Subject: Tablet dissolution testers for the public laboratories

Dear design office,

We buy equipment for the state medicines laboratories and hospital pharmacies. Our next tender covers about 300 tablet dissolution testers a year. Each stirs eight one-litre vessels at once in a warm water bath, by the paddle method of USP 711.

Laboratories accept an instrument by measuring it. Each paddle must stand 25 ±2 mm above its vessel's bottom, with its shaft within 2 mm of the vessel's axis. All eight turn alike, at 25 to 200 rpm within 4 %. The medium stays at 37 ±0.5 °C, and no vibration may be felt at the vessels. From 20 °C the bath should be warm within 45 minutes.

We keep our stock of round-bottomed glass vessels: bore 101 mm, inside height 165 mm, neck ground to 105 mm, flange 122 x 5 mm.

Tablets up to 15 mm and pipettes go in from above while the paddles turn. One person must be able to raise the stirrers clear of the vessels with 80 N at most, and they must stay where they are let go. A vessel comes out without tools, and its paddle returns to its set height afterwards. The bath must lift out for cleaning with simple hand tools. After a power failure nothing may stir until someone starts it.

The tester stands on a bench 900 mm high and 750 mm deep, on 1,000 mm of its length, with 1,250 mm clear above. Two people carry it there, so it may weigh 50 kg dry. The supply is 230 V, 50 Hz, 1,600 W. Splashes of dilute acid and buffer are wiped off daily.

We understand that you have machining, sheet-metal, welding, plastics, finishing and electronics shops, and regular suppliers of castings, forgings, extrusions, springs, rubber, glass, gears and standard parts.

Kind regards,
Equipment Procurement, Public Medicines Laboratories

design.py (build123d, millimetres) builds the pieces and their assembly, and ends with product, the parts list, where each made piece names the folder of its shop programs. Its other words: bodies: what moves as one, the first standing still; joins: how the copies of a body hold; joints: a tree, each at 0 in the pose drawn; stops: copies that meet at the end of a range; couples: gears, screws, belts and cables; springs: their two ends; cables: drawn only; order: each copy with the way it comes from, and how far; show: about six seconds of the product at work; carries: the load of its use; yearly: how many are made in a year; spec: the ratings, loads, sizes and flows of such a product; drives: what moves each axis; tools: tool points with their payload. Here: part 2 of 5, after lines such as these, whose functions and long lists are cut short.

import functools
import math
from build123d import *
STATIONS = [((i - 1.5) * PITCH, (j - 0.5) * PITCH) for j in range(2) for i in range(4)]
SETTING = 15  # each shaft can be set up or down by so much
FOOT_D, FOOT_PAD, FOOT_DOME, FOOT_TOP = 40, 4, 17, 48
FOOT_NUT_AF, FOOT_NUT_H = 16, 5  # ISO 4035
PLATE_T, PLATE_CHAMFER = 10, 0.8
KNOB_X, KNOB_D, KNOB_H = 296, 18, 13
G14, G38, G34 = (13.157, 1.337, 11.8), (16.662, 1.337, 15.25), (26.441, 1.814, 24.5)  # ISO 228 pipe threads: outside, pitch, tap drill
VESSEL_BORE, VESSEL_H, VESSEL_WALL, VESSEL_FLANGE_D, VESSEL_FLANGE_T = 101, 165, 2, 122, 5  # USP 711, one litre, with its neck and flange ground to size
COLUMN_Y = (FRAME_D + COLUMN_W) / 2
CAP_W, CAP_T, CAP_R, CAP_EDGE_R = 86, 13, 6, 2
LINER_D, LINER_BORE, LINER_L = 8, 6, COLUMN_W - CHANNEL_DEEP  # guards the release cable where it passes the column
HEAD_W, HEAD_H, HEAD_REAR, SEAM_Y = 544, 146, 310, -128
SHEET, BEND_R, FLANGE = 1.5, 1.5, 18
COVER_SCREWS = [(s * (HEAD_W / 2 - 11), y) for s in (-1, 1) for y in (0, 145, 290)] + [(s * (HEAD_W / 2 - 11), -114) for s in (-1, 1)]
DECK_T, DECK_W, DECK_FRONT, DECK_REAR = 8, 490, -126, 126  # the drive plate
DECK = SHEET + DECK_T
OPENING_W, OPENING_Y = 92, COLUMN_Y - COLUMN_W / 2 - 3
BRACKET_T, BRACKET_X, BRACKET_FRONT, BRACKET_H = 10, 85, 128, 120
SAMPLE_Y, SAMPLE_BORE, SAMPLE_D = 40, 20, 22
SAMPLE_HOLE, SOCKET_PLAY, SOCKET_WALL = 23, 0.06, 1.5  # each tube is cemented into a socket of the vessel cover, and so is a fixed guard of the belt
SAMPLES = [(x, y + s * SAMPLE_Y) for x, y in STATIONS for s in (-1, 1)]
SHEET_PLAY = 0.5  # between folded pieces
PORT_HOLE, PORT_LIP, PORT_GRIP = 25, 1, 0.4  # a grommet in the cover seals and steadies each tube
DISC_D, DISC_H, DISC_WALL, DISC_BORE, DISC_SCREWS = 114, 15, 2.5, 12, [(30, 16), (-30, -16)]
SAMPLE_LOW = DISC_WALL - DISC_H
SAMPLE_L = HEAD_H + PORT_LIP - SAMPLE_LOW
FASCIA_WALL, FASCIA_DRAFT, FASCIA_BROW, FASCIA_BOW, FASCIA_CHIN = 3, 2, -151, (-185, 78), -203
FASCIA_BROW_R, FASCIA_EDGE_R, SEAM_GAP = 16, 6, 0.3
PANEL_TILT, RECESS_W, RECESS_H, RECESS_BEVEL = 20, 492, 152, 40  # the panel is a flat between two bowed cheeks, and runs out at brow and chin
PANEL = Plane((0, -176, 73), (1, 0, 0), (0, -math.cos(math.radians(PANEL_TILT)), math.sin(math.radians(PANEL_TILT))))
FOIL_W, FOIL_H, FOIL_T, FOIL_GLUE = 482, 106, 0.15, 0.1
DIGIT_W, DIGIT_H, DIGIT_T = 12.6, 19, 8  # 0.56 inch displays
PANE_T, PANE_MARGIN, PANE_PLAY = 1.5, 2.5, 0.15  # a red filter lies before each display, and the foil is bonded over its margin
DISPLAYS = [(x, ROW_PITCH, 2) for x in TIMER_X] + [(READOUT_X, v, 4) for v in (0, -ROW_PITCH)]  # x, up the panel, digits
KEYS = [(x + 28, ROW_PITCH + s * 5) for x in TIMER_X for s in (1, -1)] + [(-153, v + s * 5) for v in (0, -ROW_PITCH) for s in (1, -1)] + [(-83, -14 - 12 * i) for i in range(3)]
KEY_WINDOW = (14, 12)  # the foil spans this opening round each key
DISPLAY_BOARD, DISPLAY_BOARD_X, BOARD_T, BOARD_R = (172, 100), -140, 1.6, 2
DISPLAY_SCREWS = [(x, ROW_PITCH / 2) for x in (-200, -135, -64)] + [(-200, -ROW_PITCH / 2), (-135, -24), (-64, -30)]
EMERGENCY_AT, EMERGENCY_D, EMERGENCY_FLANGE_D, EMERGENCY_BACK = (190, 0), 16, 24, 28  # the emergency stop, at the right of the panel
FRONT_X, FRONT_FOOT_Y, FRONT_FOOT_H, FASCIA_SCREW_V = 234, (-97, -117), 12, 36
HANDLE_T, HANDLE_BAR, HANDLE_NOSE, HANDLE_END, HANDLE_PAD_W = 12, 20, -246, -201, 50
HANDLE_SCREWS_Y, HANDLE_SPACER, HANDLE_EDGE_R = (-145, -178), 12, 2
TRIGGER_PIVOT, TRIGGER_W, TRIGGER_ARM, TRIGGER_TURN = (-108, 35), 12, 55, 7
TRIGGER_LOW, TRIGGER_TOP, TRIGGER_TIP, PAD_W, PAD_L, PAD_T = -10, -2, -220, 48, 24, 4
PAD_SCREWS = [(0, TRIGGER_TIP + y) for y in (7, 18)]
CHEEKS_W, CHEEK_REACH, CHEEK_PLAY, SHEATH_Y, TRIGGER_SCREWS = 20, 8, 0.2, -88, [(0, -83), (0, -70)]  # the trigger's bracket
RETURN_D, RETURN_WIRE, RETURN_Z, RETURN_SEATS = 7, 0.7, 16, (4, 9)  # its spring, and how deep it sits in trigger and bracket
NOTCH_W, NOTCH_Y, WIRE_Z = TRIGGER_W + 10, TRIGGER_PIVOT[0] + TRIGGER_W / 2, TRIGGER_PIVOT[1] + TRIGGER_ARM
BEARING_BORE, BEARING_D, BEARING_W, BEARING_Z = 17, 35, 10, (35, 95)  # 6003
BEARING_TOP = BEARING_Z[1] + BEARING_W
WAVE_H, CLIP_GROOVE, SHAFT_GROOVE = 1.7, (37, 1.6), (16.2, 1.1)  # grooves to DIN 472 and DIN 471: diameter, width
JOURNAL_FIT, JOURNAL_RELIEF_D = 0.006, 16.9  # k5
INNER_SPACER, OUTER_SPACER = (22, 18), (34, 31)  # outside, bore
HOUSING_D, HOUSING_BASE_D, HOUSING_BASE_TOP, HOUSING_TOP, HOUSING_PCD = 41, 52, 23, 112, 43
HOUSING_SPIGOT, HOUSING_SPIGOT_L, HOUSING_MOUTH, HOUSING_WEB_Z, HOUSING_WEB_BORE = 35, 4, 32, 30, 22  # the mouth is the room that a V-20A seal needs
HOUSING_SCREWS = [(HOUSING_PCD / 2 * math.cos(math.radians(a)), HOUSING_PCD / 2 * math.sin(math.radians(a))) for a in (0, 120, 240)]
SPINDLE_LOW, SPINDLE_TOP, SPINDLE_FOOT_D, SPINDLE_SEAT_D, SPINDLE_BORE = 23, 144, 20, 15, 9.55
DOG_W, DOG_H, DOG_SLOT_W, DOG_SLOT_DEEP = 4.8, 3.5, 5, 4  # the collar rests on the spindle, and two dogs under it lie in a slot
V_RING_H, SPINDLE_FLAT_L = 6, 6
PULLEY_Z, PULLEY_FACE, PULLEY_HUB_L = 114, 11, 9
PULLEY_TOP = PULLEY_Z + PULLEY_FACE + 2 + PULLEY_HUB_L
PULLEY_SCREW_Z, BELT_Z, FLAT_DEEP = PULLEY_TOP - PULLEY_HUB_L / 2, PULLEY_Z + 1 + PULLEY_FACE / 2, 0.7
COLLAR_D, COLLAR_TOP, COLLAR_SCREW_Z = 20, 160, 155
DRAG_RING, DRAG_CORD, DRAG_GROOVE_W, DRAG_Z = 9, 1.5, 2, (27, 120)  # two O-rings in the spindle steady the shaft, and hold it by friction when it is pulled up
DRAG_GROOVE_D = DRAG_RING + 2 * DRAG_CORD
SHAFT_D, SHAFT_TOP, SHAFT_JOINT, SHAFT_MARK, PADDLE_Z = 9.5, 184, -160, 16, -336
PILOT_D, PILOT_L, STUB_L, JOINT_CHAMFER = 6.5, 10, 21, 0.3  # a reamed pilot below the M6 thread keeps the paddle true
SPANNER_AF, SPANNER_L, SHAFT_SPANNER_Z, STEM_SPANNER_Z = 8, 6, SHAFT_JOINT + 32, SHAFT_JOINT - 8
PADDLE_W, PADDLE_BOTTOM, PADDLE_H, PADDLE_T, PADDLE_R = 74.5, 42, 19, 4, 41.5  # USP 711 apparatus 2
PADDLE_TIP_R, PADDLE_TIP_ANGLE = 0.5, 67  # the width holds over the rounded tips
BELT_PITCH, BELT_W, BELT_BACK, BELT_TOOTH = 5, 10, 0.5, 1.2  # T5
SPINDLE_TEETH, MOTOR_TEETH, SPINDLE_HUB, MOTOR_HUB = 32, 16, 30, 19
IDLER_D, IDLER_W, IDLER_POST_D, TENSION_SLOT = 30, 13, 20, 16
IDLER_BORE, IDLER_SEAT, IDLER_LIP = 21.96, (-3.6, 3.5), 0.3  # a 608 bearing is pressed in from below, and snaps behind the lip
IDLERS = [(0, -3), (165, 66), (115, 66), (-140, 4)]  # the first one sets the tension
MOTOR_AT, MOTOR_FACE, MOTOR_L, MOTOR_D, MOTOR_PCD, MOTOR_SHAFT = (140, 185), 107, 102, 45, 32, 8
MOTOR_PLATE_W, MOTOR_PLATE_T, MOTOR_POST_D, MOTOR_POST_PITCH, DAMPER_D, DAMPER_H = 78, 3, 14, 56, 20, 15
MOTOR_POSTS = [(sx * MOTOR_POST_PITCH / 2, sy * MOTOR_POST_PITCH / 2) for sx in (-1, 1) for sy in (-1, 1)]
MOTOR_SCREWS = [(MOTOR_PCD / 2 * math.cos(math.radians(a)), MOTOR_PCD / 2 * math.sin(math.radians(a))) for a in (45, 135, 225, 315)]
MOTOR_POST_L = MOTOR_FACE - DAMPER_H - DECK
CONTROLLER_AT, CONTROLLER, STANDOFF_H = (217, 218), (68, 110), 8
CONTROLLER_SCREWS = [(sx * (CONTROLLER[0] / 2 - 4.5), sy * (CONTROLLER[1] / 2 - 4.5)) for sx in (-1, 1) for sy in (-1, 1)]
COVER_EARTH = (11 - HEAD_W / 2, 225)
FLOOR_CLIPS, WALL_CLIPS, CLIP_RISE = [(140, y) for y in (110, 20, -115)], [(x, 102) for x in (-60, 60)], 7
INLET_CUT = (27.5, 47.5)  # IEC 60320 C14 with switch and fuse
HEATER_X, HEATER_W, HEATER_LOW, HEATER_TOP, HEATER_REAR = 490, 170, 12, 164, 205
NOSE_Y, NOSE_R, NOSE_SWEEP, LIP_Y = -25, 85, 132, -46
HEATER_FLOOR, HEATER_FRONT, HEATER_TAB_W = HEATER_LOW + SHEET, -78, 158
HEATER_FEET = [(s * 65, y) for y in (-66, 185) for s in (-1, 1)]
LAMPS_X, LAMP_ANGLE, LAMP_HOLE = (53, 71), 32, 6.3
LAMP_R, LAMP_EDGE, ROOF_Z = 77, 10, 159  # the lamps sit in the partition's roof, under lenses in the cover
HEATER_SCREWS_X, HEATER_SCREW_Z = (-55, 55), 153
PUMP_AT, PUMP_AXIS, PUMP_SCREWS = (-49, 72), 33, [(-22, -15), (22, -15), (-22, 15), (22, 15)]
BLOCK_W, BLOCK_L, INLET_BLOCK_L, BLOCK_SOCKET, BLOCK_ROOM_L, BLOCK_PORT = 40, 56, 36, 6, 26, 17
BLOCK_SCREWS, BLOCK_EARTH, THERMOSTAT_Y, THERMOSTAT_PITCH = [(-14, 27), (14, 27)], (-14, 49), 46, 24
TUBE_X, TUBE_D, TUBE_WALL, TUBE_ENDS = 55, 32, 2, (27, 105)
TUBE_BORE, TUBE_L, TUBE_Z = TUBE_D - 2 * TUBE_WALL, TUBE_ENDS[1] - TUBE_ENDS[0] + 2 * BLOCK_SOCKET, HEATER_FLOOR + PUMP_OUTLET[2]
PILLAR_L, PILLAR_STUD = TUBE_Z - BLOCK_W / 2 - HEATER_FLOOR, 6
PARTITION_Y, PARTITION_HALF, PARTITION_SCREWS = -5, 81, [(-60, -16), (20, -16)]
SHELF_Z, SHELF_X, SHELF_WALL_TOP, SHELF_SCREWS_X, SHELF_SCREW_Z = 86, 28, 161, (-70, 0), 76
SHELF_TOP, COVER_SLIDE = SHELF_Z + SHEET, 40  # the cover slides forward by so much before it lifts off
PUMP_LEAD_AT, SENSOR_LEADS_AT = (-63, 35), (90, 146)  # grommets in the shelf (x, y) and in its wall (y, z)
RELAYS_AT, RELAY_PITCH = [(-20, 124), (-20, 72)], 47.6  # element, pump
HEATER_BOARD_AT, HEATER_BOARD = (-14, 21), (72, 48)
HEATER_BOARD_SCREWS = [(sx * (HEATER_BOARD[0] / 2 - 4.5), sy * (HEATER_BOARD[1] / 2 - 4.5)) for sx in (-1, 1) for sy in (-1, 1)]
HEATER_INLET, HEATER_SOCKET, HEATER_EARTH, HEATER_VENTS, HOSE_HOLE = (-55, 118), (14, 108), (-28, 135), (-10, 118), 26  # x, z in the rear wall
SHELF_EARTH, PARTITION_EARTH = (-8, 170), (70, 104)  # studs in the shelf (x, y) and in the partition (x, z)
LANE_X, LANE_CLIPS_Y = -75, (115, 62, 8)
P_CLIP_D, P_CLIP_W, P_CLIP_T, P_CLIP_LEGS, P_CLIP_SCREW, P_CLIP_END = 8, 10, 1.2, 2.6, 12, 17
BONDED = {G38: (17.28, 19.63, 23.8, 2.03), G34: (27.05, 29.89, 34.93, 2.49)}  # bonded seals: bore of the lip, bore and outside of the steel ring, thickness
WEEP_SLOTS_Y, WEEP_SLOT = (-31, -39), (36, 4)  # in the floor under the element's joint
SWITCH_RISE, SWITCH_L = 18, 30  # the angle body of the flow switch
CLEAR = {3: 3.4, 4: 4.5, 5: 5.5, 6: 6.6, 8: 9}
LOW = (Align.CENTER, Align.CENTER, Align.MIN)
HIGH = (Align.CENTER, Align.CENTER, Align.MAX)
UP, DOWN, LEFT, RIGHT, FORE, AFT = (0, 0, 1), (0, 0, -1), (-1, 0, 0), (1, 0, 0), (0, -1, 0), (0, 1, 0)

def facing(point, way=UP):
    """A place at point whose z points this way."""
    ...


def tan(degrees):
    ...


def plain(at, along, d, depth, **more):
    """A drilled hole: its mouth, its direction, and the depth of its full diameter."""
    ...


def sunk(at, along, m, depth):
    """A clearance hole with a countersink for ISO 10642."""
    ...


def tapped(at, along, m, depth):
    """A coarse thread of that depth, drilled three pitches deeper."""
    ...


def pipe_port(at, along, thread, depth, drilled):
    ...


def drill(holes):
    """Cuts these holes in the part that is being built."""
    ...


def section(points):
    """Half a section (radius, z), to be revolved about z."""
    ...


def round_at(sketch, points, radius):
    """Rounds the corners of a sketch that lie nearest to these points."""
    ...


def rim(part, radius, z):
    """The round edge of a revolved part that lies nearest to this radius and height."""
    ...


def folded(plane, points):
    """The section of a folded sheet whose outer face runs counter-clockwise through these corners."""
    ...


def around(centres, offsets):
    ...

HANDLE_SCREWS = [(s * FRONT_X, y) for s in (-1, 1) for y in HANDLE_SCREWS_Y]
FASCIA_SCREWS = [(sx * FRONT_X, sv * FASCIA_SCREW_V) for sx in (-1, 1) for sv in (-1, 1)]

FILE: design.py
def make_head_cover():
    half, length = HEAD_W / 2, HEAD_REAR - SEAM_Y
    with BuildPart() as cover:
        outline = [(half - FLANGE, SHEET), (half, SHEET), (half, HEAD_H), (-half, HEAD_H), (-half, SHEET), (FLANGE - half, SHEET)]
        extrude(folded(Plane.XZ.offset(-SEAM_Y), outline), length, dir=AFT)
        with Locations((0, HEAD_REAR, 0)):  # clears the tray's rear bend
            Box(HEAD_W + 2, 10, 2 * (2 * SHEET + BEND_R + 1), mode=Mode.SUBTRACT)
        with BuildSketch(Plane.XY.offset(HEAD_H)):
            with Locations(*STATIONS):
                Circle(COLLAR_D / 2 + 1)
            with Locations(*SAMPLES):
                Circle(PORT_HOLE / 2)
            with Locations((0, COLUMN_Y)):  # the cover lifts off over the column's cap
                RectangleRounded(OPENING_W - 2, CAP_W + 3, 4)
        extrude(amount=-SHEET, mode=Mode.SUBTRACT)
        with BuildSketch(Plane.XY.offset(SHEET)):  # for clinch nuts and the earth stud
            with Locations(*COVER_SCREWS):
                Circle(2.7)
            with Locations(COVER_EARTH):
                Circle(2)
        extrude(amount=SHEET, mode=Mode.SUBTRACT)
    return cover.part


def fascia_body(inset, beyond=-SEAM_GAP):
    """The fascia's outside, or with the wall as inset its inside, closed at the seam or so far beyond it."""
    lean, back = tan(FASCIA_DRAFT), SEAM_Y + 20
    brow = (FASCIA_BROW, HEAD_H - (SEAM_Y - FASCIA_BROW) * lean)
    chin = (FASCIA_CHIN, (SEAM_Y - FASCIA_CHIN) * lean)
    with BuildSketch() as side:
        with BuildLine():
            Polyline(chin, (back, -20 * lean), (back, HEAD_H + 20 * lean), brow)
            ThreePointArc(brow, FASCIA_BOW, chin)
        make_face()
        round_at(side, [brow], FASCIA_BROW_R)
        round_at(side, [chin], FASCIA_EDGE_R + 1)
        if inset:
            offset(amount=-inset)
    half = HEAD_W / 2 - inset
    floor, spread = PANEL.offset(-inset), 2 * inset * tan((90 - RECESS_BEVEL) / 2)
    with BuildPart() as recess:
        for out in (0, 30):
            with BuildSketch(floor.offset(out)):
                Rectangle(RECESS_W + 2 * out * tan(RECESS_BEVEL) + spread, RECESS_H)
        loft()
    with BuildPart() as body:
        extrude(Plane.YZ * side.sketch, HEAD_W, both=True)
        with BuildSketch():
            Polygon((-half - beyond * lean, SEAM_Y + beyond), (100 * lean - half, SEAM_Y - 100), (half - 100 * lean, SEAM_Y - 100), (half + beyond * lean, SEAM_Y + beyond), align=None)
        extrude(amount=HEAD_H + 10, both=True, mode=Mode.INTERSECT)
        fillet([e for e in body.edges() if abs(e.center().X) > half - 10 and e.center().Y < SEAM_Y - 1], FASCIA_EDGE_R - inset)
        add(recess.part, mode=Mode.SUBTRACT)
        if not inset:  # the sheet is drawn round the recess's rim
            fillet(body.edges(Select.NEW), FASCIA_WALL)
    return body.part


def on_panel(x, v, out=0):
    return PANEL.from_local_coords((x, v, out))


def fascia_panel_holes():
    return [sunk(on_panel(*p), -PANEL.z_dir, 3, 4) for p in DISPLAY_SCREWS + FASCIA_SCREWS] + [plain(on_panel(*EMERGENCY_AT), -PANEL.z_dir, EMERGENCY_D + 0.2, 4)]


def fascia_bottom_holes():
    return [plain((x, y, 0), UP, 11, 6) for x, y in HANDLE_SCREWS]


def fascia_windows():
    with BuildSketch() as windows:
        with Locations(*KEYS):
            Rectangle(*KEY_WINDOW)
        fillet(windows.vertices(), 3)
        for x, v, digits in DISPLAYS:
            with Locations((x, v)):
                RectangleRounded(digits * DIGIT_W + 2 * PANE_MARGIN, DIGIT_H + 2 * PANE_MARGIN, 2.2)
    return windows.sketch


def make_fascia():
    outside, inside = fascia_body(0), fascia_body(FASCIA_WALL)
    with BuildPart() as fascia:
        add(outside)
        add(inside, mode=Mode.SUBTRACT)
        extrude(PANEL * fascia_windows(), FASCIA_WALL + 1, both=True, mode=Mode.SUBTRACT)
        drill(fascia_panel_holes() + fascia_bottom_holes())
    return fascia.part


def make_key_foil():
    with BuildPart() as foil:
        with BuildSketch():
            RectangleRounded(FOIL_W, FOIL_H, 2)
            with Locations(EMERGENCY_AT):  # the emergency stop sits on the fascia itself
                Circle(EMERGENCY_FLANGE_D / 2 + 1, mode=Mode.SUBTRACT)
            for x, v, digits in DISPLAYS:
                with Locations((x, v)):
                    RectangleRounded(digits * DIGIT_W + 0.6, DIGIT_H + 0.8, 0.8, mode=Mode.SUBTRACT)
        extrude(amount=FOIL_T)
    return foil.part


def pane(digits):
    with BuildPart() as window:
        with BuildSketch():
            RectangleRounded(digits * DIGIT_W + 2 * (PANE_MARGIN - PANE_PLAY), DIGIT_H + 2 * (PANE_MARGIN - PANE_PLAY), 2.2)
        extrude(amount=PANE_T)
    return window.part


def make_timer_window():
    return pane(2)


def make_readout_window():
    return pane(4)


def front_bracket_holes():
    """Its outline lies in x, y as the head's y, z."""
    mid, into = BRACKET_T / 2, (-PANEL.z_dir.Y, -PANEL.z_dir.Z, 0)
    holes = [plain((y, DECK + FRONT_FOOT_H, mid), FORE, CLEAR[5], FRONT_FOOT_H) for y in FRONT_FOOT_Y] + [tapped((y, DECK, mid), AFT, 5, 13) for y in HANDLE_SCREWS_Y]
    return holes + [tapped((p.Y, p.Z, mid), into, 3, 9) for p in (on_panel(0, s * FASCIA_SCREW_V, -FASCIA_WALL) for s in (-1, 1))]


def front_bracket_outline():
    low, top, back = (on_panel(0, v, -FASCIA_WALL - deep) for v, deep in ((-46, 0), (46, 0), (46, 15)))
    heel, knee = FRONT_FOOT_Y[0] + 9, (back.Y - 14, DECK + 26)
    with BuildSketch() as outline:
        Polygon((low.Y, DECK), (heel, DECK), (heel, DECK + FRONT_FOOT_H), (DECK_FRONT, DECK + FRONT_FOOT_H), (DECK_FRONT - 8, DECK + 26), knee, (back.Y, back.Z), (top.Y, top.Z), (low.Y, low.Z), align=None)
        round_at(outline, [knee], 8)
    return outline.sketch


def make_front_bracket():
    with BuildPart() as bracket:
        extrude(front_bracket_outline(), BRACKET_T, dir=UP)
        drill(front_bracket_holes())
    return bracket.part


def handle_holes():
    return [sunk((x, y, 0), UP, 5, HANDLE_T) for x, y in HANDLE_SCREWS]


def handle_outline():
    half, pad, back, root = HEAD_W / 2, HEAD_W / 2 - HANDLE_PAD_W, SEAM_Y - 2, HANDLE_END + 5
    with BuildSketch() as outline:
        with BuildLine():
            Polyline((half, HANDLE_END), (half, back), (pad, back), (pad, root))
            ThreePointArc((pad, root), (0, HANDLE_NOSE + HANDLE_BAR), (-pad, root))
            Polyline((-pad, root), (-pad, back), (-half, back), (-half, HANDLE_END))
            ThreePointArc((-half, HANDLE_END), (0, HANDLE_NOSE), (half, HANDLE_END))
        make_face()
        fillet(outline.vertices(), 7)
    return outline.sketch


def make_handle():
    with BuildPart() as handle:
        extrude(handle_outline(), HANDLE_T, dir=UP)
        fillet(handle.edges().filter_by(Plane.XY), HANDLE_EDGE_R)
        drill(handle_holes())
    return handle.part


def trigger_back(z):
    """Below its pivot the trigger's back slants, and lies flat against the drive plate when it is pressed."""
    return NOTCH_Y - (TRIGGER_PIVOT[1] - z - TRIGGER_W / 2 * tan(TRIGGER_TURN / 2)) * tan(TRIGGER_TURN)


RETURN_Y = trigger_back(RETURN_Z) - RETURN_SEATS[0]
RETURN_PLACE, RETURN_L = facing((0, RETURN_Y, RETURN_Z), AFT), round(NOTCH_Y + RETURN_SEATS[1] - RETURN_Y, 1)


def trigger_holes():
    """Its outline lies in x, y as the head's y, z."""
    mid = TRIGGER_W / 2
    return ([plain((*TRIGGER_PIVOT, TRIGGER_W), DOWN, 3.8, TRIGGER_W + 1, ream=4.03), plain((NOTCH_Y, WIRE_Z, mid), LEFT, 2, TRIGGER_W + 1),
             plain((NOTCH_Y, RETURN_Z, mid), LEFT, RETURN_D + 0.5, NOTCH_Y - RETURN_Y)] + [tapped((y, TRIGGER_TOP - PAD_T, mid), FORE, 3, 5.5) for _, y in PAD_SCREWS])


def trigger_outline():
    (y, z), half, step = TRIGGER_PIVOT, TRIGGER_W / 2, TRIGGER_TIP + PAD_L + 0.5
    with BuildSketch() as outline:
        Polygon((TRIGGER_TIP + 2, TRIGGER_LOW), (trigger_back(TRIGGER_LOW), TRIGGER_LOW), (NOTCH_Y, z - half * tan(TRIGGER_TURN / 2)), (NOTCH_Y, WIRE_Z + 6), (y - half, WIRE_Z + 6), (y - half, z),
                (y - half - 8, TRIGGER_TOP), (step, TRIGGER_TOP), (step, TRIGGER_TOP - PAD_T), (TRIGGER_TIP + 2, TRIGGER_TOP - PAD_T), align=None)
        round_at(outline, [(y - half - 8, TRIGGER_TOP), (NOTCH_Y, TRIGGER_LOW)], 3)
    return outline.sketch


def make_trigger():
    """The thumb presses its front end down, and its upright pulls the release wire."""
    with BuildPart() as trigger:
        extrude(trigger_outline(), TRIGGER_W, dir=UP)
        drill(trigger_holes())
    return trigger.part


def pad_holes():
    return [sunk((*p, PAD_T), DOWN, 3, PAD_T) for p in PAD_SCREWS]


def pad_outline():
    with BuildSketch() as outline:
        with Locations((0, TRIGGER_TIP + PAD_L / 2)):
            RectangleRounded(PAD_W, PAD_L, 8)
    return outline.sketch


def make_thumb_pad():
    with BuildPart() as pad:
        extrude(pad_outline(), PAD_T, dir=UP)
        drill(pad_holes())
    return pad.part


def trigger_bracket_holes():
    """Its outline lies in x, y as the head's y, z: pin, seat of the sheath, way of the wire, seat of the spring, and screws."""
    mid = CHEEKS_W / 2
    return ([plain((*TRIGGER_PIVOT, CHEEKS_W), DOWN, 3.8, CHEEKS_W + 1, ream=3.98), plain((SHEATH_Y, WIRE_Z, mid), LEFT, 5.2, 8), plain((SHEATH_Y, WIRE_Z, mid), LEFT, 3, SHEATH_Y - NOTCH_Y + 1),
             plain((NOTCH_Y, RETURN_Z, mid), RIGHT, RETURN_D + 0.5, RETURN_SEATS[1])] + [tapped((y, DECK, mid), AFT, 5, 13) for _, y in TRIGGER_SCREWS])


def trigger_bracket_outline():
    (y, z), heel = TRIGGER_PIVOT, TRIGGER_SCREWS[1][1] + 7
    with BuildSketch() as outline:
        Polygon((y - CHEEK_REACH, DECK), (heel, DECK), (heel, z - 4), (SHEATH_Y, z + 20), (SHEATH_Y, WIRE_Z + 8), (NOTCH_Y, WIRE_Z + 8), (NOTCH_Y, z + CHEEK_REACH), (y - CHEEK_REACH, z + CHEEK_REACH), align=None)
    return outline.sketch


def make_trigger_bracket():
    with BuildPart() as bracket:
        extrude(trigger_bracket_outline(), CHEEKS_W, dir=UP)
        with Locations((NOTCH_Y, TRIGGER_PIVOT[1], CHEEKS_W / 2)):  # the trigger goes between the cheeks, and rests against the floor of this slot
            Box(CHEEKS_W, WIRE_Z, TRIGGER_W + 2 * CHEEK_PLAY, align=(Align.MAX, Align.CENTER, Align.CENTER), mode=Mode.SUBTRACT)
        drill(trigger_bracket_holes())
    return bracket.part


def make_vessel_cover():
    """It carries the sample tubes and shields the spindle."""
    r, floor, lean = DISC_D / 2, SAMPLE_LOW, DISC_H * tan(1.5)
    socket, taper = (SAMPLE_D + SOCKET_PLAY) / 2, -floor * tan(0.6)
    with BuildPart() as cover:
        revolve(section([(0, -DISC_H), (r - lean, -DISC_H), (r, 0), (r - DISC_WALL + 0.3, 0), (r - DISC_WALL - lean + 0.3, floor), (0, floor)]), Axis.Z)
        fillet(cover.edges().group_by(Axis.Z)[0], 2.5)
        fillet(rim(cover, r - DISC_WALL, floor), 1)
        with Locations((0, 0, -DISC_H)):  # sleeve round the shaft
            Cone(DISC_BORE / 2 + 1.7 + lean, DISC_BORE / 2 + 1.7, DISC_H, align=LOW)
            Cone(DISC_BORE / 2 - lean / 2, DISC_BORE / 2, DISC_H, align=LOW, mode=Mode.SUBTRACT)
        with Locations((0, -SAMPLE_Y, floor), (0, SAMPLE_Y, floor)):  # tapered sockets of the tubes, which pass tablets and pipettes
            Cone(socket + SOCKET_WALL + 2 * taper, socket + SOCKET_WALL + taper, -floor, align=LOW)
            Cone(socket, socket + taper, -floor, align=LOW, mode=Mode.SUBTRACT)
            Cone(SAMPLE_BORE / 2, SAMPLE_BORE / 2 + taper, DISC_WALL, align=HIGH, mode=Mode.SUBTRACT)
        with Locations(*[(*p, -DISC_H) for p in DISC_SCREWS]):  # wells for two screws
            Cone(5.5 + lean, 5.5, DISC_H, align=LOW)
            Cone(3.5 + lean, 3.5, DISC_H - DISC_WALL, align=LOW, mode=Mode.SUBTRACT)
            Cylinder(CLEAR[3] / 2, DISC_H, align=LOW, mode=Mode.SUBTRACT)
    return cover.part


def sleeve(d, bore, length):
    with BuildPart() as tube:
        with BuildSketch():
            Circle(d / 2)
            Circle(bore / 2, mode=Mode.SUBTRACT)
        extrude(amount=length)
    return tube.part


def make_trigger_spring():
    return sleeve(RETURN_D, RETURN_D - 2 * RETURN_WIRE, RETURN_L)


def make_cable_liner():
    return sleeve(LINER_D, LINER_BORE, LINER_L)


def make_sample_tube():
    return sleeve(SAMPLE_D, SAMPLE_BORE, SAMPLE_L)


# ================================================================ spindles and stirrers; z as in the head
def housing_holes():
    return [tapped((*p, DECK), UP, 4, 9) for p in HOUSING_SCREWS]


CLIP_Z = BEARING_TOP + WAVE_H


def make_bearing_housing():
    spigot, seat, low, mouth, web = HOUSING_SPIGOT / 2 - 0.015, BEARING_D / 2 + 0.005, DECK - HOUSING_SPIGOT_L, HOUSING_MOUTH / 2, HOUSING_WEB_BORE / 2
    base, r, groove, above = HOUSING_BASE_D / 2, HOUSING_D / 2, CLIP_GROOVE[0] / 2, CLIP_Z + CLIP_GROOVE[1]
    with BuildPart() as housing:
        revolve(section([(mouth, low), (spigot - 0.5, low), (spigot, low + 0.5), (spigot, DECK), (base, DECK), (base, HOUSING_BASE_TOP), (r, HOUSING_BASE_TOP + base - r), (r, HOUSING_TOP - 0.5), (r - 0.5, HOUSING_TOP),
                         (seat + 0.6, HOUSING_TOP), (seat, HOUSING_TOP - 0.6), (seat, above), (groove, above), (groove, CLIP_Z), (seat, CLIP_Z),
                         (seat, BEARING_Z[0]), (seat - 2, BEARING_Z[0]), (seat - 2, BEARING_Z[0] - 1), (web, BEARING_Z[0] - 1), (web, HOUSING_WEB_Z), (mouth, HOUSING_WEB_Z)]), Axis.Z)
        drill(housing_holes())
    return housing.part


def make_spindle():
    bore, foot, journal, seat = SPINDLE_BORE / 2, SPINDLE_FOOT_D / 2, (BEARING_BORE + JOURNAL_FIT) / 2, SPINDLE_SEAT_D / 2 - 0.005
    groove, above, relief = SHAFT_GROOVE[0] / 2, BEARING_TOP + SHAFT_GROOVE[1], JOURNAL_RELIEF_D / 2
    with BuildPart() as spindle:
        revolve(section([(bore, SPINDLE_LOW), (foot - 0.6, SPINDLE_LOW), (foot, SPINDLE_LOW + 0.6), (foot, BEARING_Z[0]), (journal, BEARING_Z[0]), (journal, BEARING_Z[0] + BEARING_W),
                         (relief, BEARING_Z[0] + BEARING_W), (relief, BEARING_Z[1]), (journal, BEARING_Z[1]), (journal, BEARING_TOP), (groove, BEARING_TOP), (groove, above), (relief, above),
                         (relief, PULLEY_Z - 0.4), (relief - 0.4, PULLEY_Z), (seat, PULLEY_Z), (seat, SPINDLE_TOP - 0.5), (seat - 0.5, SPINDLE_TOP), (bore, SPINDLE_TOP)]), Axis.Z)
        with Locations(*[(0, 0, z) for z in DRAG_Z]):  # grooves of the O-rings
            Cylinder(DRAG_GROOVE_D / 2, DRAG_GROOVE_W, mode=Mode.SUBTRACT)
        with Locations((0, 0, SPINDLE_TOP)):  # slot for the collar's dogs
            Box(SPINDLE_FOOT_D, DOG_SLOT_W, DOG_SLOT_DEEP, align=HIGH, mode=Mode.SUBTRACT)
        with Locations((SPINDLE_SEAT_D / 2 - FLAT_DEEP + 1, 0, PULLEY_SCREW_Z)):  # flat for the pulley's set screw
            Box(2, SPINDLE_SEAT_D, SPINDLE_FLAT_L, mode=Mode.SUBTRACT)
    return spindle.part


SPACER_L = BEARING_Z[1] - BEARING_Z[0] - BEARING_W


def make_inner_spacer():
    return sleeve(*INNER_SPACER, SPACER_L)


def make_outer_spacer():
    return sleeve(*OUTER_SPACER, SPACER_L)


COLLAR_LOW = SPINDLE_TOP - DOG_H


def collar_bore():
    return plain((0, 0, COLLAR_TOP), DOWN, SHAFT_D + 0.1, COLLAR_TOP - COLLAR_LOW)


def collar_holes():
    return [tapped((COLLAR_D / 2, 0, COLLAR_SCREW_Z), LEFT, 4, 7.5)]


def make_collar():
    """It stays clamped on its shaft, so that the paddle comes back to its gauged height whenever the shaft is pushed home."""
    r = COLLAR_D / 2
    with BuildPart() as collar:
        revolve(section([(0, COLLAR_LOW), (r - 0.4, COLLAR_LOW), (r, COLLAR_LOW + 0.4), (r, COLLAR_TOP - 0.8), (r - 0.8, COLLAR_TOP), (0, COLLAR_TOP)]), Axis.Z)
        drill([collar_bore(), *collar_holes()])
        with Locations(*[(0, s * (DOG_W + r) / 2, SPINDLE_TOP) for s in (-1, 1)]):  # leaves the dogs
            Box(COLLAR_D, r, DOG_H, align=HIGH, mode=Mode.SUBTRACT)
    return collar.part


SHAFT_FLAT_L = 2 * SETTING + 4


def shaft_holes():
    return [tapped((0, 0, SHAFT_JOINT), UP, 6, STUB_L + 2), plain((0, 0, SHAFT_JOINT), UP, PILOT_D - 0.2, PILOT_L + 1, ream=PILOT_D)]


def spanner_flats(z):
    """What is cut from both sides of a rod at this height."""
    with BuildPart() as flats:
        with Locations(*[(s * (SPANNER_AF / 2 + 1), 0, z) for s in (-1, 1)]):
            Box(2, SHAFT_D, SPANNER_L)
    return flats.part


def make_stirrer_shaft():
    r, mark = SHAFT_D / 2, SHAFT_JOINT + SHAFT_MARK
    with BuildPart() as shaft:
        revolve(section([(0, SHAFT_JOINT), (r - JOINT_CHAMFER, SHAFT_JOINT), (r, SHAFT_JOINT + JOINT_CHAMFER), (r, mark - 0.75), (r - 0.5, mark - 0.75), (r - 0.5, mark + 0.75), (r, mark + 0.75),
                         (r, SHAFT_TOP - 1), (r - 1, SHAFT_TOP), (0, SHAFT_TOP)]), Axis.Z)
        with Locations((r - FLAT_DEEP + 1, 0, COLLAR_SCREW_Z)):  # the set screw drives by this flat, and its ends limit the setting
            Box(2, SHAFT_D, SHAFT_FLAT_L, mode=Mode.SUBTRACT)
        add(spanner_flats(SHAFT_SPANNER_Z), mode=Mode.SUBTRACT)
        drill(shaft_holes())
    return shaft.part


def make_paddle_stem():
    r, pilot, neck, top = SHAFT_D / 2, PILOT_D / 2 - 0.01, SHAFT_JOINT + PILOT_L, SHAFT_JOINT + STUB_L
    with BuildPart() as stem:
        revolve(section([(0, PADDLE_Z), (r, PADDLE_Z), (r, SHAFT_JOINT - JOINT_CHAMFER), (r - JOINT_CHAMFER, SHAFT_JOINT), (pilot, SHAFT_JOINT), (pilot, neck - 0.24), (3, neck),
                         (2.3, neck), (2.3, neck + 2), (3, neck + 2), (3, top - 0.7), (2.3, top), (0, top)]), Axis.Z)
        add(spanner_flats(STEM_SPANNER_Z), mode=Mode.SUBTRACT)
        with Locations((0, 0, PADDLE_Z)):  # slot for the blade
            Box(SHAFT_D + 1, PADDLE_T + 0.1, PADDLE_H, align=LOW, mode=Mode.SUBTRACT)
    return stem.part


def make_paddle_blade():
    low, top = PADDLE_BOTTOM / 2, PADDLE_W / 2 + PADDLE_TIP_R * (1 / tan(PADDLE_TIP_ANGLE / 2) - 1)
    with BuildPart() as blade:
        with BuildSketch() as outline:
            with BuildLine():
                Line((-low, 0), (low, 0))
                RadiusArc((low, 0), (top, PADDLE_H), -PADDLE_R)
                Line((top, PADDLE_H), (-top, PADDLE_H))
                RadiusArc((-top, PADDLE_H), (-low, 0), -PADDLE_R)
            make_face()
            round_at(outline, [(top, PADDLE_H), (-top, PADDLE_H)], PADDLE_TIP_R)
        extrude(amount=PADDLE_T)
    return blade.part


# ================================================================ belt drive
IDLER_SEAT_Z, IDLER_POST_TOP, DAMPER_STUD = BELT_Z - 3.5, BELT_Z + 3.3, 18


def idler_post_holes():
    return [tapped((0, 0, DECK), UP, 6, 14), tapped((0, 0, IDLER_POST_TOP), DOWN, 5, 12)]


def make_idler_post():
    r, top = IDLER_POST_D / 2, IDLER_POST_TOP
    with BuildPart() as post:
        revolve(section([(0, DECK), (r - 0.4, DECK), (r, DECK + 0.4), (r, IDLER_SEAT_Z - 9.5), (5.5, IDLER_SEAT_Z - 5), (5.5, IDLER_SEAT_Z), (3.995, IDLER_SEAT_Z), (3.995, top - 0.3), (3.7, top), (0, top)]), Axis.Z)
        drill(idler_post_holes())
    return post.part


def make_idler():
    r, half, seat, (low, top) = IDLER_D / 2, IDLER_W / 2, IDLER_BORE / 2, IDLER_SEAT
    lip = seat - IDLER_LIP
    with BuildPart() as idler:
        revolve(section([(seat + 0.5, -half), (r - 0.5, -half), (r, 0.5 - half), (r, half - 0.5), (r - 0.5, half), (9.5, half), (9.5, top), (seat, top), (seat, low), (lip, low), (lip, 2 - half)]), Axis.Z)
    return idler.part


def motor_post_holes():
    return [tapped((0, 0, 0), UP, 6, 14), tapped((0, 0, MOTOR_POST_L), DOWN, 6, DAMPER_STUD + 2)]


def make_motor_post():
    r = MOTOR_POST_D / 2
    with BuildPart() as post:
        revolve(section([(0, 0), (r - 0.4, 0), (r, 0.4), (r, MOTOR_POST_L - 0.4), (r - 0.4, MOTOR_POST_L), (0, MOTOR_POST_L)]), Axis.Z)
        drill(motor_post_holes())
    return post.part


def make_motor_plate():
    with BuildPart() as plate:
        with BuildSketch():
            RectangleRounded(MOTOR_PLATE_W, MOTOR_PLATE_W, 8)
            Circle(11.15, mode=Mode.SUBTRACT)  # takes the gearhead's pilot
            for m, centres in ((6, MOTOR_POSTS), (4, MOTOR_SCREWS)):
                with Locations(*centres):
                    Circle(CLEAR[m] / 2, mode=Mode.SUBTRACT)
        extrude(amount=MOTOR_PLATE_T)
    return plate.part


def pitch_radius(teeth):
    return teeth * BELT_PITCH / (2 * math.pi)


@functools.cache
def belt_path():
    """For each wheel, counter-clockwise: centre, radius (negative on the belt's back), heading on arrival, wrap, and length of the free run after it."""
    big, idler = pitch_radius(SPINDLE_TEETH), -IDLER_D / 2 - BELT_BACK
    s, i = [(p, big) for p in STATIONS], [(p, idler) for p in IDLERS]
    wheels = [s[0], s[1], i[0], s[2], s[3], s[7], i[1], (MOTOR_AT, pitch_radius(MOTOR_TEETH)), i[2], s[6], s[5], i[3], s[4]]
    runs = []
    for (a, ra), (b, rb) in zip(wheels, wheels[1:] + wheels[:1]):
        slant = math.asin((rb - ra) / math.dist(a, b))
        runs.append((math.atan2(b[1] - a[1], b[0] - a[0]) - slant, math.dist(a, b) * math.cos(slant)))
    return [(c, r, runs[k - 1][0], (runs[k][0] - runs[k - 1][0]) * math.copysign(1, r) % (2 * math.pi), runs[k][1]) for k, (c, r) in enumerate(wheels)]


BELT_L = sum(abs(r) * wrap + run for _, r, _, wrap, run in belt_path())
BELT_TEETH = round(BELT_L / BELT_PITCH)


def belt_point(s, out):
    """The point that lies s along the belt's pitch line and out beyond it."""
    for (x, y), r, heading, wrap, run in belt_path():
        arc = abs(r) * wrap
        if s <= arc + run + 1e-6:
            a, on = heading + min(s, arc) / r, max(s - arc, 0)
            return (x + (r + out) * math.sin(a) + on * math.cos(a), y - (r + out) * math.cos(a) + on * math.sin(a))
        s -= arc + run


def pulley_turn(centre, about=0):
    """The angle nearest to about at which a pulley's grooves meet the belt's teeth."""
    s, step = 0, BELT_L / BELT_TEETH
    for c, r, heading, wrap, run in belt_path():
        if c == centre:
            tooth = (round((s + r * wrap / 2) / step) + 0.5) * step
            groove = math.degrees(BELT_PITCH / r)
            return about + math.remainder(math.degrees(heading + (tooth - s) / r) - 90 - about, groove)
        s += abs(r) * wrap + run


def make_belt():
    step, flanks = BELT_L / BELT_TEETH, [(-1.3, 0), (-0.9, BELT_TOOTH), (0.9, BELT_TOOTH), (1.3, 0)]
    teeth = [belt_point((k + 0.5) * step + u, -BELT_BACK - deep) for k in range(BELT_TEETH) for u, deep in flanks]
    with BuildPart() as belt:
        with BuildLine() as back:
            s = 0
            for _, r, _, wrap, run in belt_path():
                arc = abs(r) * wrap
                ThreePointArc(*[belt_point(s + arc * f, BELT_BACK) for f in (0, 0.5, 1)])
                Line(belt_point(s + arc, BELT_BACK), belt_point(s + arc + run, BELT_BACK))
                s += arc + run
        extrude(Face(back.wire(), [Wire.make_polygon(teeth)]), BELT_W, dir=UP)
    return belt.part

def make_pulley(teeth, bore, hub):
    r = pitch_radius(teeth) - 0.42
    with BuildPart() as pulley:
        with BuildSketch():
            Circle(r)
            with PolarLocations(r, teeth):
                Polygon((0.3, 1.7), (-1.9, 0.9), (-1.9, -0.9), (0.3, -1.7), align=None, mode=Mode.SUBTRACT)
        extrude(amount=PULLEY_FACE + 2)
        with Locations((0, 0, 0), (0, 0, PULLEY_FACE + 1)):
            Cylinder(r + 1.7, 1, align=LOW)
        with Locations((0, 0, PULLEY_FACE + 2)):
            Cylinder(hub / 2, PULLEY_HUB_L, align=LOW)
        Cylinder(bore / 2, 3 * PULLEY_TOP, mode=Mode.SUBTRACT)
        with Locations(facing((0, 0, PULLEY_SCREW_Z - PULLEY_Z), RIGHT)):
            Cylinder(2, hub, align=LOW, mode=Mode.SUBTRACT)
    return pulley.part


# ================================================================ circuit boards
def board(size, holes):
    with BuildPart() as pcb:
        with BuildSketch():
            RectangleRounded(*size, BOARD_R)
            with Locations(*holes):
                Circle(1.6, mode=Mode.SUBTRACT)
        extrude(amount=BOARD_T)
    return pcb.part


def make_controller_board():
    return board(CONTROLLER, CONTROLLER_SCREWS)


def make_display_board():
    return board(DISPLAY_BOARD, [(x - DISPLAY_BOARD_X, v) for x, v in DISPLAY_SCREWS])


def make_heater_board():
    return board(HEATER_BOARD, HEATER_BOARD_SCREWS)


# ================================================================ heater
NOSE_Z_MID = HEATER_TOP - NOSE_R


def on_nose(angle, radius=NOSE_R):
    """y and z on the heater's round front, at that angle from its top."""
    return (NOSE_Y - radius * math.sin(math.radians(angle)), NOSE_Z_MID + radius * math.cos(math.radians(angle)))


def lamp_place(x, radius=NOSE_R):
    y, z = on_nose(LAMP_ANGLE, radius)
    return facing((x, y, z), (0, y - NOSE_Y, z - NOSE_Z_MID))


BLOCKS = [Pos(TUBE_X, TUBE_ENDS[0], TUBE_Z) * Rot(0, 0, 180), Pos(TUBE_X, TUBE_ENDS[1], TUBE_Z)]  # end block, inlet block
BLOCK_FEET = [tuple((b * Pos(x, y, 0)).position)[:2] for b in BLOCKS for x, y in BLOCK_SCREWS]
RELAY_SCREWS = around(RELAYS_AT, [(-RELAY_PITCH / 2, 0), (RELAY_PITCH / 2, 0)])
HOSE_WAYS = [(PUMP_AT[0], HEATER_FLOOR + PUMP_AXIS), (TUBE_X, TUBE_Z + BLOCK_W / 2 + BONDED[G38][3] + SWITCH_RISE)]
CLIP_STUDS = [(LANE_X + P_CLIP_SCREW, y) for y in LANE_CLIPS_Y]
SHELF_SCREWS = [(x, SHELF_SCREW_Z) for x in SHELF_SCREWS_X]


def make_heater_chassis():
    half, r, top = HEATER_W / 2 - 0.5, NOSE_R - SHEET - SHEET_PLAY, HEATER_TOP - SHEET - SHEET_PLAY
    relief = SHEET + BEND_R + 1
    with BuildPart() as chassis:
        extrude(folded(Plane.XZ.offset(-HEATER_REAR), [(-half, top), (-half, HEATER_LOW), (half, HEATER_LOW), (half, top)]), HEATER_REAR - NOSE_Y + NOSE_R, dir=FORE)
        with BuildSketch(Plane.YZ):  # the side walls follow the cover
            with BuildLine():
                Polyline(on_nose(NOSE_SWEEP, r), (HEATER_FRONT, HEATER_LOW + relief + 1), (HEATER_FRONT, HEATER_LOW), (HEATER_REAR, HEATER_LOW), (HEATER_REAR, top), on_nose(0, r))
                ThreePointArc(on_nose(0, r), on_nose(NOSE_SWEEP / 2, r), on_nose(NOSE_SWEEP, r))
            make_face()
        extrude(amount=HEATER_W, both=True, mode=Mode.INTERSECT)
        with Locations((0, HEATER_REAR, HEATER_LOW)):
            Box(HEATER_W, 2 * relief, 2 * relief, mode=Mode.SUBTRACT)
        extrude(folded(Plane.YZ, [(HEATER_REAR - 10, HEATER_LOW), (HEATER_REAR, HEATER_LOW), (HEATER_REAR, HEATER_TOP)]), half - relief, both=True)
        with Locations((0, HEATER_REAR - SHEET / 2, HEATER_LOW + relief)):
            Box(2 * (half - SHEET - 0.3), SHEET, top - HEATER_LOW - relief, align=LOW)
        with BuildSketch(Plane.XY.offset(HEATER_LOW)):
            for d, centres in ((CLEAR[4], HEATER_FEET[:2] + BLOCK_FEET + PARTITION_SCREWS + around([PUMP_AT], PUMP_SCREWS)), (5.4, HEATER_FEET[2:])):
                with Locations(*centres):
                    Circle(d / 2)
            with Locations((5, 90)):  # air comes in below, and leaked water runs out
                with GridLocations(0, 28, 1, 5):
                    SlotOverall(22, 4, rotation=90)
            with Locations(*[(TUBE_X, y) for y in WEEP_SLOTS_Y]):
                SlotOverall(*WEEP_SLOT)
        extrude(amount=SHEET, mode=Mode.SUBTRACT)
        with BuildSketch(Plane.XZ.offset(-HEATER_REAR)):  # inlet, socket, hoses, screws and vents
            with Locations(HEATER_INLET):
                RectangleRounded(*INLET_CUT, 1)
            for d, centres in ((16.2, [HEATER_SOCKET]), (HOSE_HOLE, HOSE_WAYS), (4, [HEATER_EARTH]), (CLEAR[4], [(x, HEATER_SCREW_Z) for x in HEATER_SCREWS_X] + SHELF_SCREWS)):
                with Locations(*centres):
                    Circle(d / 2)
            with Locations(HEATER_VENTS):
                with GridLocations(9, 0, 2, 1):
                    SlotOverall(44, 4, rotation=90)
        extrude(amount=SHEET, mode=Mode.SUBTRACT)
    return chassis.part


def make_heater_cover():
    end, back = on_nose(NOSE_SWEEP), HEATER_REAR - SHEET
    chin = (end[0] + (end[1] - HEATER_FLOOR) / tan(180 - NOSE_SWEEP), HEATER_FLOOR)
    with BuildPart() as cover:
        with BuildSketch(Plane.YZ):
            with BuildLine():
                FilletPolyline((back, HEATER_SCREW_Z - 6), (back, HEATER_TOP), on_nose(0), radius=BEND_R + SHEET)
                ThreePointArc(on_nose(0), on_nose(NOSE_SWEEP / 2), end)
                FilletPolyline(end, chin, (LIP_Y, HEATER_FLOOR), radius=BEND_R + SHEET)
                offset(amount=SHEET, side=Side.LEFT)
            make_face()
        extrude(amount=HEATER_W / 2, both=True)
        slope = Plane((0, *end), (1, 0, 0), (0, chin[0] - end[0], chin[1] - end[1])).offset(4)
        for s in (-1, 1):  # lip and rear flange go between the side walls
            with Locations(slope.location * Pos(s * (HEATER_TAB_W / 2 + 5), 0, 0)):
                Box(10, 70, 50, align=LOW, mode=Mode.SUBTRACT)
            with Locations((s * (HEATER_TAB_W / 2 + 5), back, HEATER_TOP)):
                Box(10, 2 * (BEND_R + SHEET + 1), 50, mode=Mode.SUBTRACT)
        drill([plain((*p, HEATER_FLOOR), UP, 5.4, SHEET) for p in HEATER_FEET[:2]] + [plain((x, back, HEATER_SCREW_Z), FORE, d, SHEET) for x, d in zip((*HEATER_SCREWS_X, 0), (5.4, 5.4, 4))])
        with Locations(*[lamp_place(x) for x in LAMPS_X]):
            Cylinder(LAMP_HOLE / 2, 4 * SHEET, mode=Mode.SUBTRACT)
    return cover.part


def make_partition():
    """It stands across the heater; the end block carries the element's terminals and the cut-out through it, to the dry side. Its roof holds the lamps."""
    y, z = on_nose(LAMP_ANGLE, LAMP_R)
    knee, eaves = (y + (ROOF_Z - z) / tan(LAMP_ANGLE), ROOF_Z), (y - LAMP_EDGE, z - LAMP_EDGE * tan(LAMP_ANGLE))
    with BuildPart() as wall:
        extrude(folded(Plane.YZ, [(PARTITION_Y - FLANGE - 2, HEATER_FLOOR), (PARTITION_Y, HEATER_FLOOR), (PARTITION_Y, ROOF_Z), knee, eaves]), PARTITION_HALF, both=True)
        with BuildSketch(Plane.XZ.offset(-PARTITION_Y)):
            with Locations((SHELF_X + SHEET_PLAY, SHELF_Z - BEND_R - SHEET_PLAY)):  # open above the shelf
                RectangleRounded(HEATER_W, HEATER_TOP, 0.5, align=(Align.MAX, Align.MIN))
        extrude(amount=NOSE_R, mode=Mode.SUBTRACT)
        with Locations(*[lamp_place(x, LAMP_R) for x in LAMPS_X]):
            Cylinder(LAMP_HOLE / 2, 4 * SHEET, mode=Mode.SUBTRACT)
        with Locations((TUBE_X - BLOCK_EARTH[0], TUBE_ENDS[0] - BLOCK_EARTH[1], ROOF_Z)):  # a driver reaches the end block's earth screw
            Cylinder(6, 4 * SHEET, mode=Mode.SUBTRACT)
        with BuildSketch(Plane.XZ.offset(-PARTITION_Y)):
            with Locations(PARTITION_EARTH):
                Circle(2)
            with Locations((TUBE_X, TUBE_Z)):
                RectangleRounded(BLOCK_W + 2 * SHEET_PLAY, BLOCK_W + 2 * SHEET_PLAY, 0.5)
            with Locations(*SHELF_SCREWS):
                Circle(2.7)
        extrude(amount=SHEET, mode=Mode.SUBTRACT)
        with BuildSketch(Plane.XY.offset(HEATER_FLOOR)):
            with Locations(*PARTITION_SCREWS):
                Circle(2.7)
        extrude(amount=SHEET, mode=Mode.SUBTRACT)
    return wall.part


def make_shelf():
    """It roofs the pump, and its wall keeps the heating tube's spray from the electrics."""
    front, rear, left, low = PARTITION_Y - 2 * SHEET, HEATER_REAR - SHEET, SHEET + 1 - HEATER_W / 2, SHELF_Z - FLANGE
    edge, bend = SHELF_X - FLANGE, SHEET + BEND_R + 1
    with BuildPart() as shelf:
        extrude(folded(Plane.YZ.offset(left), [(rear, low), (rear, SHELF_TOP), (front, SHELF_TOP), (front, low)]), edge - left, dir=RIGHT)
        extrude(folded(Plane.XZ.offset(-front - bend), [(edge - 5, SHELF_Z), (SHELF_X, SHELF_Z), (SHELF_X, SHELF_WALL_TOP)]), rear - front - 2 * bend, dir=AFT)
        with Locations((SHELF_X, rear, SHELF_WALL_TOP)):  # the cover's rear flange slides here
            Box(2 * bend, 2 * (COVER_SLIDE + 8), 2 * (SHELF_WALL_TOP - HEATER_SCREW_Z + 8), mode=Mode.SUBTRACT)
        with BuildSketch(Plane.XY.offset(SHELF_Z)):
            for d, centres in ((4.2, around([HEATER_BOARD_AT], HEATER_BOARD_SCREWS)), (4, [*RELAY_SCREWS, *CLIP_STUDS, SHELF_EARTH]), (10, [PUMP_LEAD_AT])):
                with Locations(*centres):
                    Circle(d / 2)
        extrude(amount=SHEET, mode=Mode.SUBTRACT)
        drill([plain((x, y, z), way, d, SHEET) for x, z in SHELF_SCREWS for y, way, d in ((front, AFT, CLEAR[4]), (rear, FORE, 5.4))] + [plain((SHELF_X, *SENSOR_LEADS_AT), LEFT, 10, SHEET)])
    return shelf.part


def block_foot_holes():
    return [tapped((x, y, -BLOCK_W / 2), UP, 4, 7.5) for x, y in BLOCK_SCREWS]


def end_block_holes():
    """The element's port on the axis, the outlet at the very top, and the screws of earth wire and cut-out."""
    half = BLOCK_W / 2
    holes = [pipe_port((0, BLOCK_L, 0), FORE, G34, 16, BLOCK_L - BLOCK_ROOM_L), pipe_port((0, BLOCK_PORT, half), DOWN, G38, 12, 15), tapped((*BLOCK_EARTH, half), DOWN, 4, 8.5)]
    return holes + [tapped((half, THERMOSTAT_Y, s * THERMOSTAT_PITCH / 2), LEFT, 3, 6) for s in (-1, 1)] + block_foot_holes()


def inlet_block_holes():
    """The probe's port on the axis, and the inlet, which washes the probe before the water reaches the element."""
    wall = INLET_BLOCK_L - BLOCK_ROOM_L
    return [pipe_port((0, INLET_BLOCK_L, 0), FORE, G38, wall + 3, wall + 6), pipe_port((-BLOCK_W / 2, BLOCK_PORT, 0), RIGHT, G38, 12, 15)] + block_foot_holes()


def heater_block(length, holes):
    """Its axis is y, and its socket opens at y = 0. The room is flush with the tube's bore, so that air runs along to the outlet."""
    with BuildPart() as block:
        with Locations((0, length / 2, 0)):
            Box(BLOCK_W, length, BLOCK_W)
        with Locations(facing((0, 0, 0), AFT)):
            Cylinder(TUBE_D / 2 + 0.05, BLOCK_SOCKET, align=LOW, mode=Mode.SUBTRACT)
            Cylinder(TUBE_BORE / 2, BLOCK_ROOM_L, align=LOW, mode=Mode.SUBTRACT)
        drill(holes)
    return block.part


def make_end_block():
    return heater_block(BLOCK_L, end_block_holes())


def make_inlet_block():
    return heater_block(INLET_BLOCK_L, inlet_block_holes())


def make_heating_tube():
    return sleeve(TUBE_D, TUBE_BORE, TUBE_L)


# ================================================================ standard parts
HEADS = {"ISO4762": {4: (7, 4, 3), 5: (8.5, 5, 4), 6: (10, 6, 5), 8: (13, 8, 6)},  # diameter, height, key
         "ISO7380": {3: (5.7, 1.65, 2), 4: (7.6, 2.2, 2.5), 5: (9.5, 2.75, 3), 6: (10.5, 3.3, 4)},
         "ISO10642": {3: (6.72, 1.86, 2), 5: (11.2, 3.1, 3), 6: (13.44, 3.72, 4), 8: (17.92, 4.96, 5)},
         "ISO4026": {4: (4, 0, 2)}}
NUTS = {3: (5.5, 2.4), 4: (7, 3.2)}  # ISO 4032: across flats, height
WASHERS = {4: (9, 4.3, 0.8), 5: (10, 5.3, 1), 6: (12, 6.4, 1.6), 8: (16, 8.4, 1.6)}  # ISO 7089: outside, bore, thickness


def turned(points):
    with BuildPart() as body:
        revolve(section(points), Axis.Z)
    return body.part


def screw(kind, m, length):
    (d, h, key), r = HEADS[kind][m], m / 2
    head = {"ISO4762": [(r, 0), (d / 2, 0), (d / 2, 0.9 * h), (0.45 * d, h)], "ISO7380": [(r, 0), (d / 2, 0), (d / 2, 0.15 * h), (0.45 * d, 0.4 * h), (0.35 * d, 0.76 * h), (0.22 * d, h)],
            "ISO10642": [(r, -h), (d / 2, 0)], "ISO4026": [(r, 0)]}[kind]
    top = head[-1][1]
    with BuildPart() as body:
        revolve(section([(0, -length), (0.76 * r, -length), (r, 0.24 * r - length), *head, (0, top)]), Axis.Z)
        with BuildSketch(Plane.XY.offset(top)):
            RegularPolygon(key / 2, 6, major_radius=False)
        extrude(amount=-0.36 * m, mode=Mode.SUBTRACT)
    return body.part


def nut(flats, bore, height):
    with BuildPart() as body:
        with BuildSketch():
            RegularPolygon(flats / 2, 6, major_radius=False)
            Circle(bore / 2, mode=Mode.SUBTRACT)
        extrude(amount=height)
    return body.part


@functools.cache
def standard(name):
    """The standard part that the parts list gives for this name."""
    kind, size = STANDARD[name][1].split()
    m, *length = [int(n) for n in size.lstrip("M").split("x")]
    if kind in HEADS:
        return screw(kind, m, *length)
    if kind == "ISO4032":
        return nut(NUTS[m][0], m, NUTS[m][1])
    if kind == "ISO4035":
        return nut(FOOT_NUT_AF, m, FOOT_NUT_H)
    if kind == "ISO7089":
        return sleeve(*WASHERS[m])
    if kind == "STANDOFF":
        return sleeve(4.2, m, *length)
    if kind == "CLINCH":
        return turned([(m / 2, -0.9), (2.7, -0.9), (2.7, 0), (3.95, 0), (3.95, 2), (m / 2, 2)])
    return turned([(0, 0), (m / 2, 0), (m / 2, length[0] - m / 10), (0.4 * m, length[0]), (0, length[0])])  # dowel pin or stud


def make_wave_washer():
    wave = (WAVE_H - 0.4) / 2
    rims = [Edge.make_spline([(r * math.cos(math.radians(a)), r * math.sin(math.radians(a)), wave + wave * math.cos(math.radians(3 * a))) for a in range(0, 360, 10)], periodic=True) for r in (14.5, 17.3)]
    with BuildPart() as washer:
        extrude(Face.make_surface_from_curves(*rims), 0.4, dir=UP)
    return washer.part


def circlip(outside, inside, off_centre, gap, lug_at, lug_d, thickness):
    with BuildPart() as ring:
        with BuildSketch():
            with Locations((0, max(off_centre, 0))):
                Circle(outside / 2)
            with Locations((0, min(off_centre, 0))):
                Circle(inside / 2, mode=Mode.SUBTRACT)
            with Locations(lug_at, (-lug_at[0], lug_at[1])):
                Circle(lug_d / 2)
                Circle(lug_d / 4, mode=Mode.SUBTRACT)
            Rectangle(gap, outside, align=(Align.CENTER, Align.MAX), mode=Mode.SUBTRACT)
        extrude(amount=thickness)
    return ring.part


def make_shaft_circlip():
    return circlip(19.9, 16.2, 0.5, 3.3, (3.6, -9.4), 3.6, 1)  # DIN 471


def make_bore_circlip():
    return circlip(37, 31.6, -0.7, 6.8, (6.2, -14.4), 5, 1.5)  # DIN 472


def make_v_ring():
    """Its outside is drawn as fitted; its bore is stretched onto the spindle, and its lip is bent back by the housing's web."""
    bore, r, lip = SPINDLE_FOOT_D / 2 - 0.4, SPINDLE_FOOT_D / 2 + 4, V_RING_H + 0.6
    return turned([(bore, 0), (r - 1.8, 0), (r, 3.2), (r - 2.3, 3.7), (r, lip - 0.6), (r, lip), (r - 1, lip), (bore, 4.2)])


def make_slot_nut():
    with BuildPart() as slot_nut:
        with BuildSketch(Plane.YZ.offset(-8)):
            Polygon((-6.75, 0), (-6.75, -4), (-4.35, -6.4), (4.35, -6.4), (6.75, -4), (6.75, 0), (3.9, 0), (3.9, 1.2), (-3.9, 1.2), (-3.9, 0), align=None)
        extrude(amount=22)
        Cylinder(3, 20, mode=Mode.SUBTRACT)
    return slot_nut.part


def make_o_ring(bore, cord):
    with BuildPart() as ring:
        Torus((bore + cord) / 2, cord / 2)
    return ring.part


def make_grommet(hole, bore, thick=2):
    r, lip = hole / 2, hole / 2 + 1.5
    return turned([(bore / 2, -SHEET - thick), (lip, -SHEET - thick), (lip, -SHEET), (r, -SHEET), (r, 0), (lip, 0), (lip, thick), (bore / 2, thick)])


def make_pillar():
    with BuildPart() as pillar:
        with BuildSketch():
            RegularPolygon(NUTS[4][0] / 2, 6, major_radius=False)
        extrude(amount=PILLAR_L)
        Cylinder(2, PILLAR_L + PILLAR_STUD, align=LOW)
        Cylinder(2, 10, align=LOW, mode=Mode.SUBTRACT)
    return pillar.part


def make_cable_clip():
    with BuildPart() as clip:
        Box(19, 19, 2.2, align=LOW)
        with BuildSketch(Plane.XZ):
            with Locations((0, CLIP_RISE)):
                Circle(5.5)
                Circle(4.3, mode=Mode.SUBTRACT)
        extrude(amount=3, both=True)
    return clip.part


def make_p_clip():
    """Its loop lies along y over the origin, and its legs point to +x."""
    half = P_CLIP_T / 2
    r, bend, upper = P_CLIP_D / 2 + half, 1 + half, P_CLIP_LEGS - half
    fall = math.degrees(math.asin((r + half - upper - bend) / (r + bend)))
    knee = (r + bend) * math.cos(math.radians(fall))
    with BuildPart() as clip:
        with BuildLine(Plane.XZ) as band:
            Line((P_CLIP_END, half), (0, half))
            CenterArc((0, r + half), r, -90, -270 - fall)
            CenterArc((knee, upper + bend), bend, 180 - fall, 90 + fall)
            Line((knee, upper), (P_CLIP_END, upper))
        with BuildSketch(Plane((P_CLIP_END, 0, half), AFT, LEFT)):
            Rectangle(P_CLIP_W, P_CLIP_T)
        sweep(path=band.line)
        with Locations((P_CLIP_SCREW, 0)):
            Cylinder(2.2, P_CLIP_W, mode=Mode.SUBTRACT)
        fillet(clip.edges().filter_by(Axis.Z).group_by(Axis.X)[-1], 0.4 * P_CLIP_W)
    return clip.part


def make_nipple():
    """A flush grub screw in its side clamps the wire wherever the slack has been taken out; it is left out"""
    return sleeve(8, 1.8, 8)


# ================================================================ bought units: frame, lift and drive
def make_foot():
    r = FOOT_D / 2
    with BuildPart() as foot:
        with BuildSketch(Plane.XZ):
            with BuildLine():
                Polyline((5, FOOT_DOME), (5, FOOT_TOP - 1), (4, FOOT_TOP), (0, FOOT_TOP), (0, FOOT_PAD), (r, FOOT_PAD), (r, FOOT_PAD + 4))
                RadiusArc((r, FOOT_PAD + 4), (5, FOOT_DOME), -r)
            make_face()
        revolve(axis=Axis.Z)
    return foot.part


def make_foot_pad():
    return turned([(0, 0), (FOOT_D / 2 - 1.5, 0), (FOOT_D / 2 - 0.5, 1), (FOOT_D / 2 - 0.5, FOOT_PAD), (0, FOOT_PAD)])


KNOB_STUD = 2 * PLATE_T


def make_knob():
    with BuildPart() as knob:
        revolve(section([(0, -KNOB_STUD), (2.5, -KNOB_STUD), (2.5, 0), (KNOB_D / 2, 0), (KNOB_D / 2, KNOB_H - 1), (KNOB_D / 2 - 1, KNOB_H), (0, KNOB_H)]), Axis.Z)
        with Locations((0, 0, 2)):
            with PolarLocations(KNOB_D / 2, 18):
                Cylinder(0.5, KNOB_H, align=LOW, mode=Mode.SUBTRACT)
    return knob.part


def make_vessel():
    r, top, flange = VESSEL_BORE / 2, VESSEL_FLANGE_T, VESSEL_FLANGE_D / 2
    outer, centre = r + VESSEL_WALL, top - VESSEL_H + r
    with BuildPart() as vessel:
        with BuildSketch(Plane.XZ):
            with BuildLine():
                Polyline((r, centre), (r, top), (flange, top), (flange, 0), (outer, 0), (outer, centre))
                RadiusArc((outer, centre), (0, centre - outer), outer)
                Line((0, centre - outer), (0, centre - r))
                RadiusArc((0, centre - r), (r, centre), -r)
            make_face()
        revolve(axis=Axis.Z)
    return vessel.part
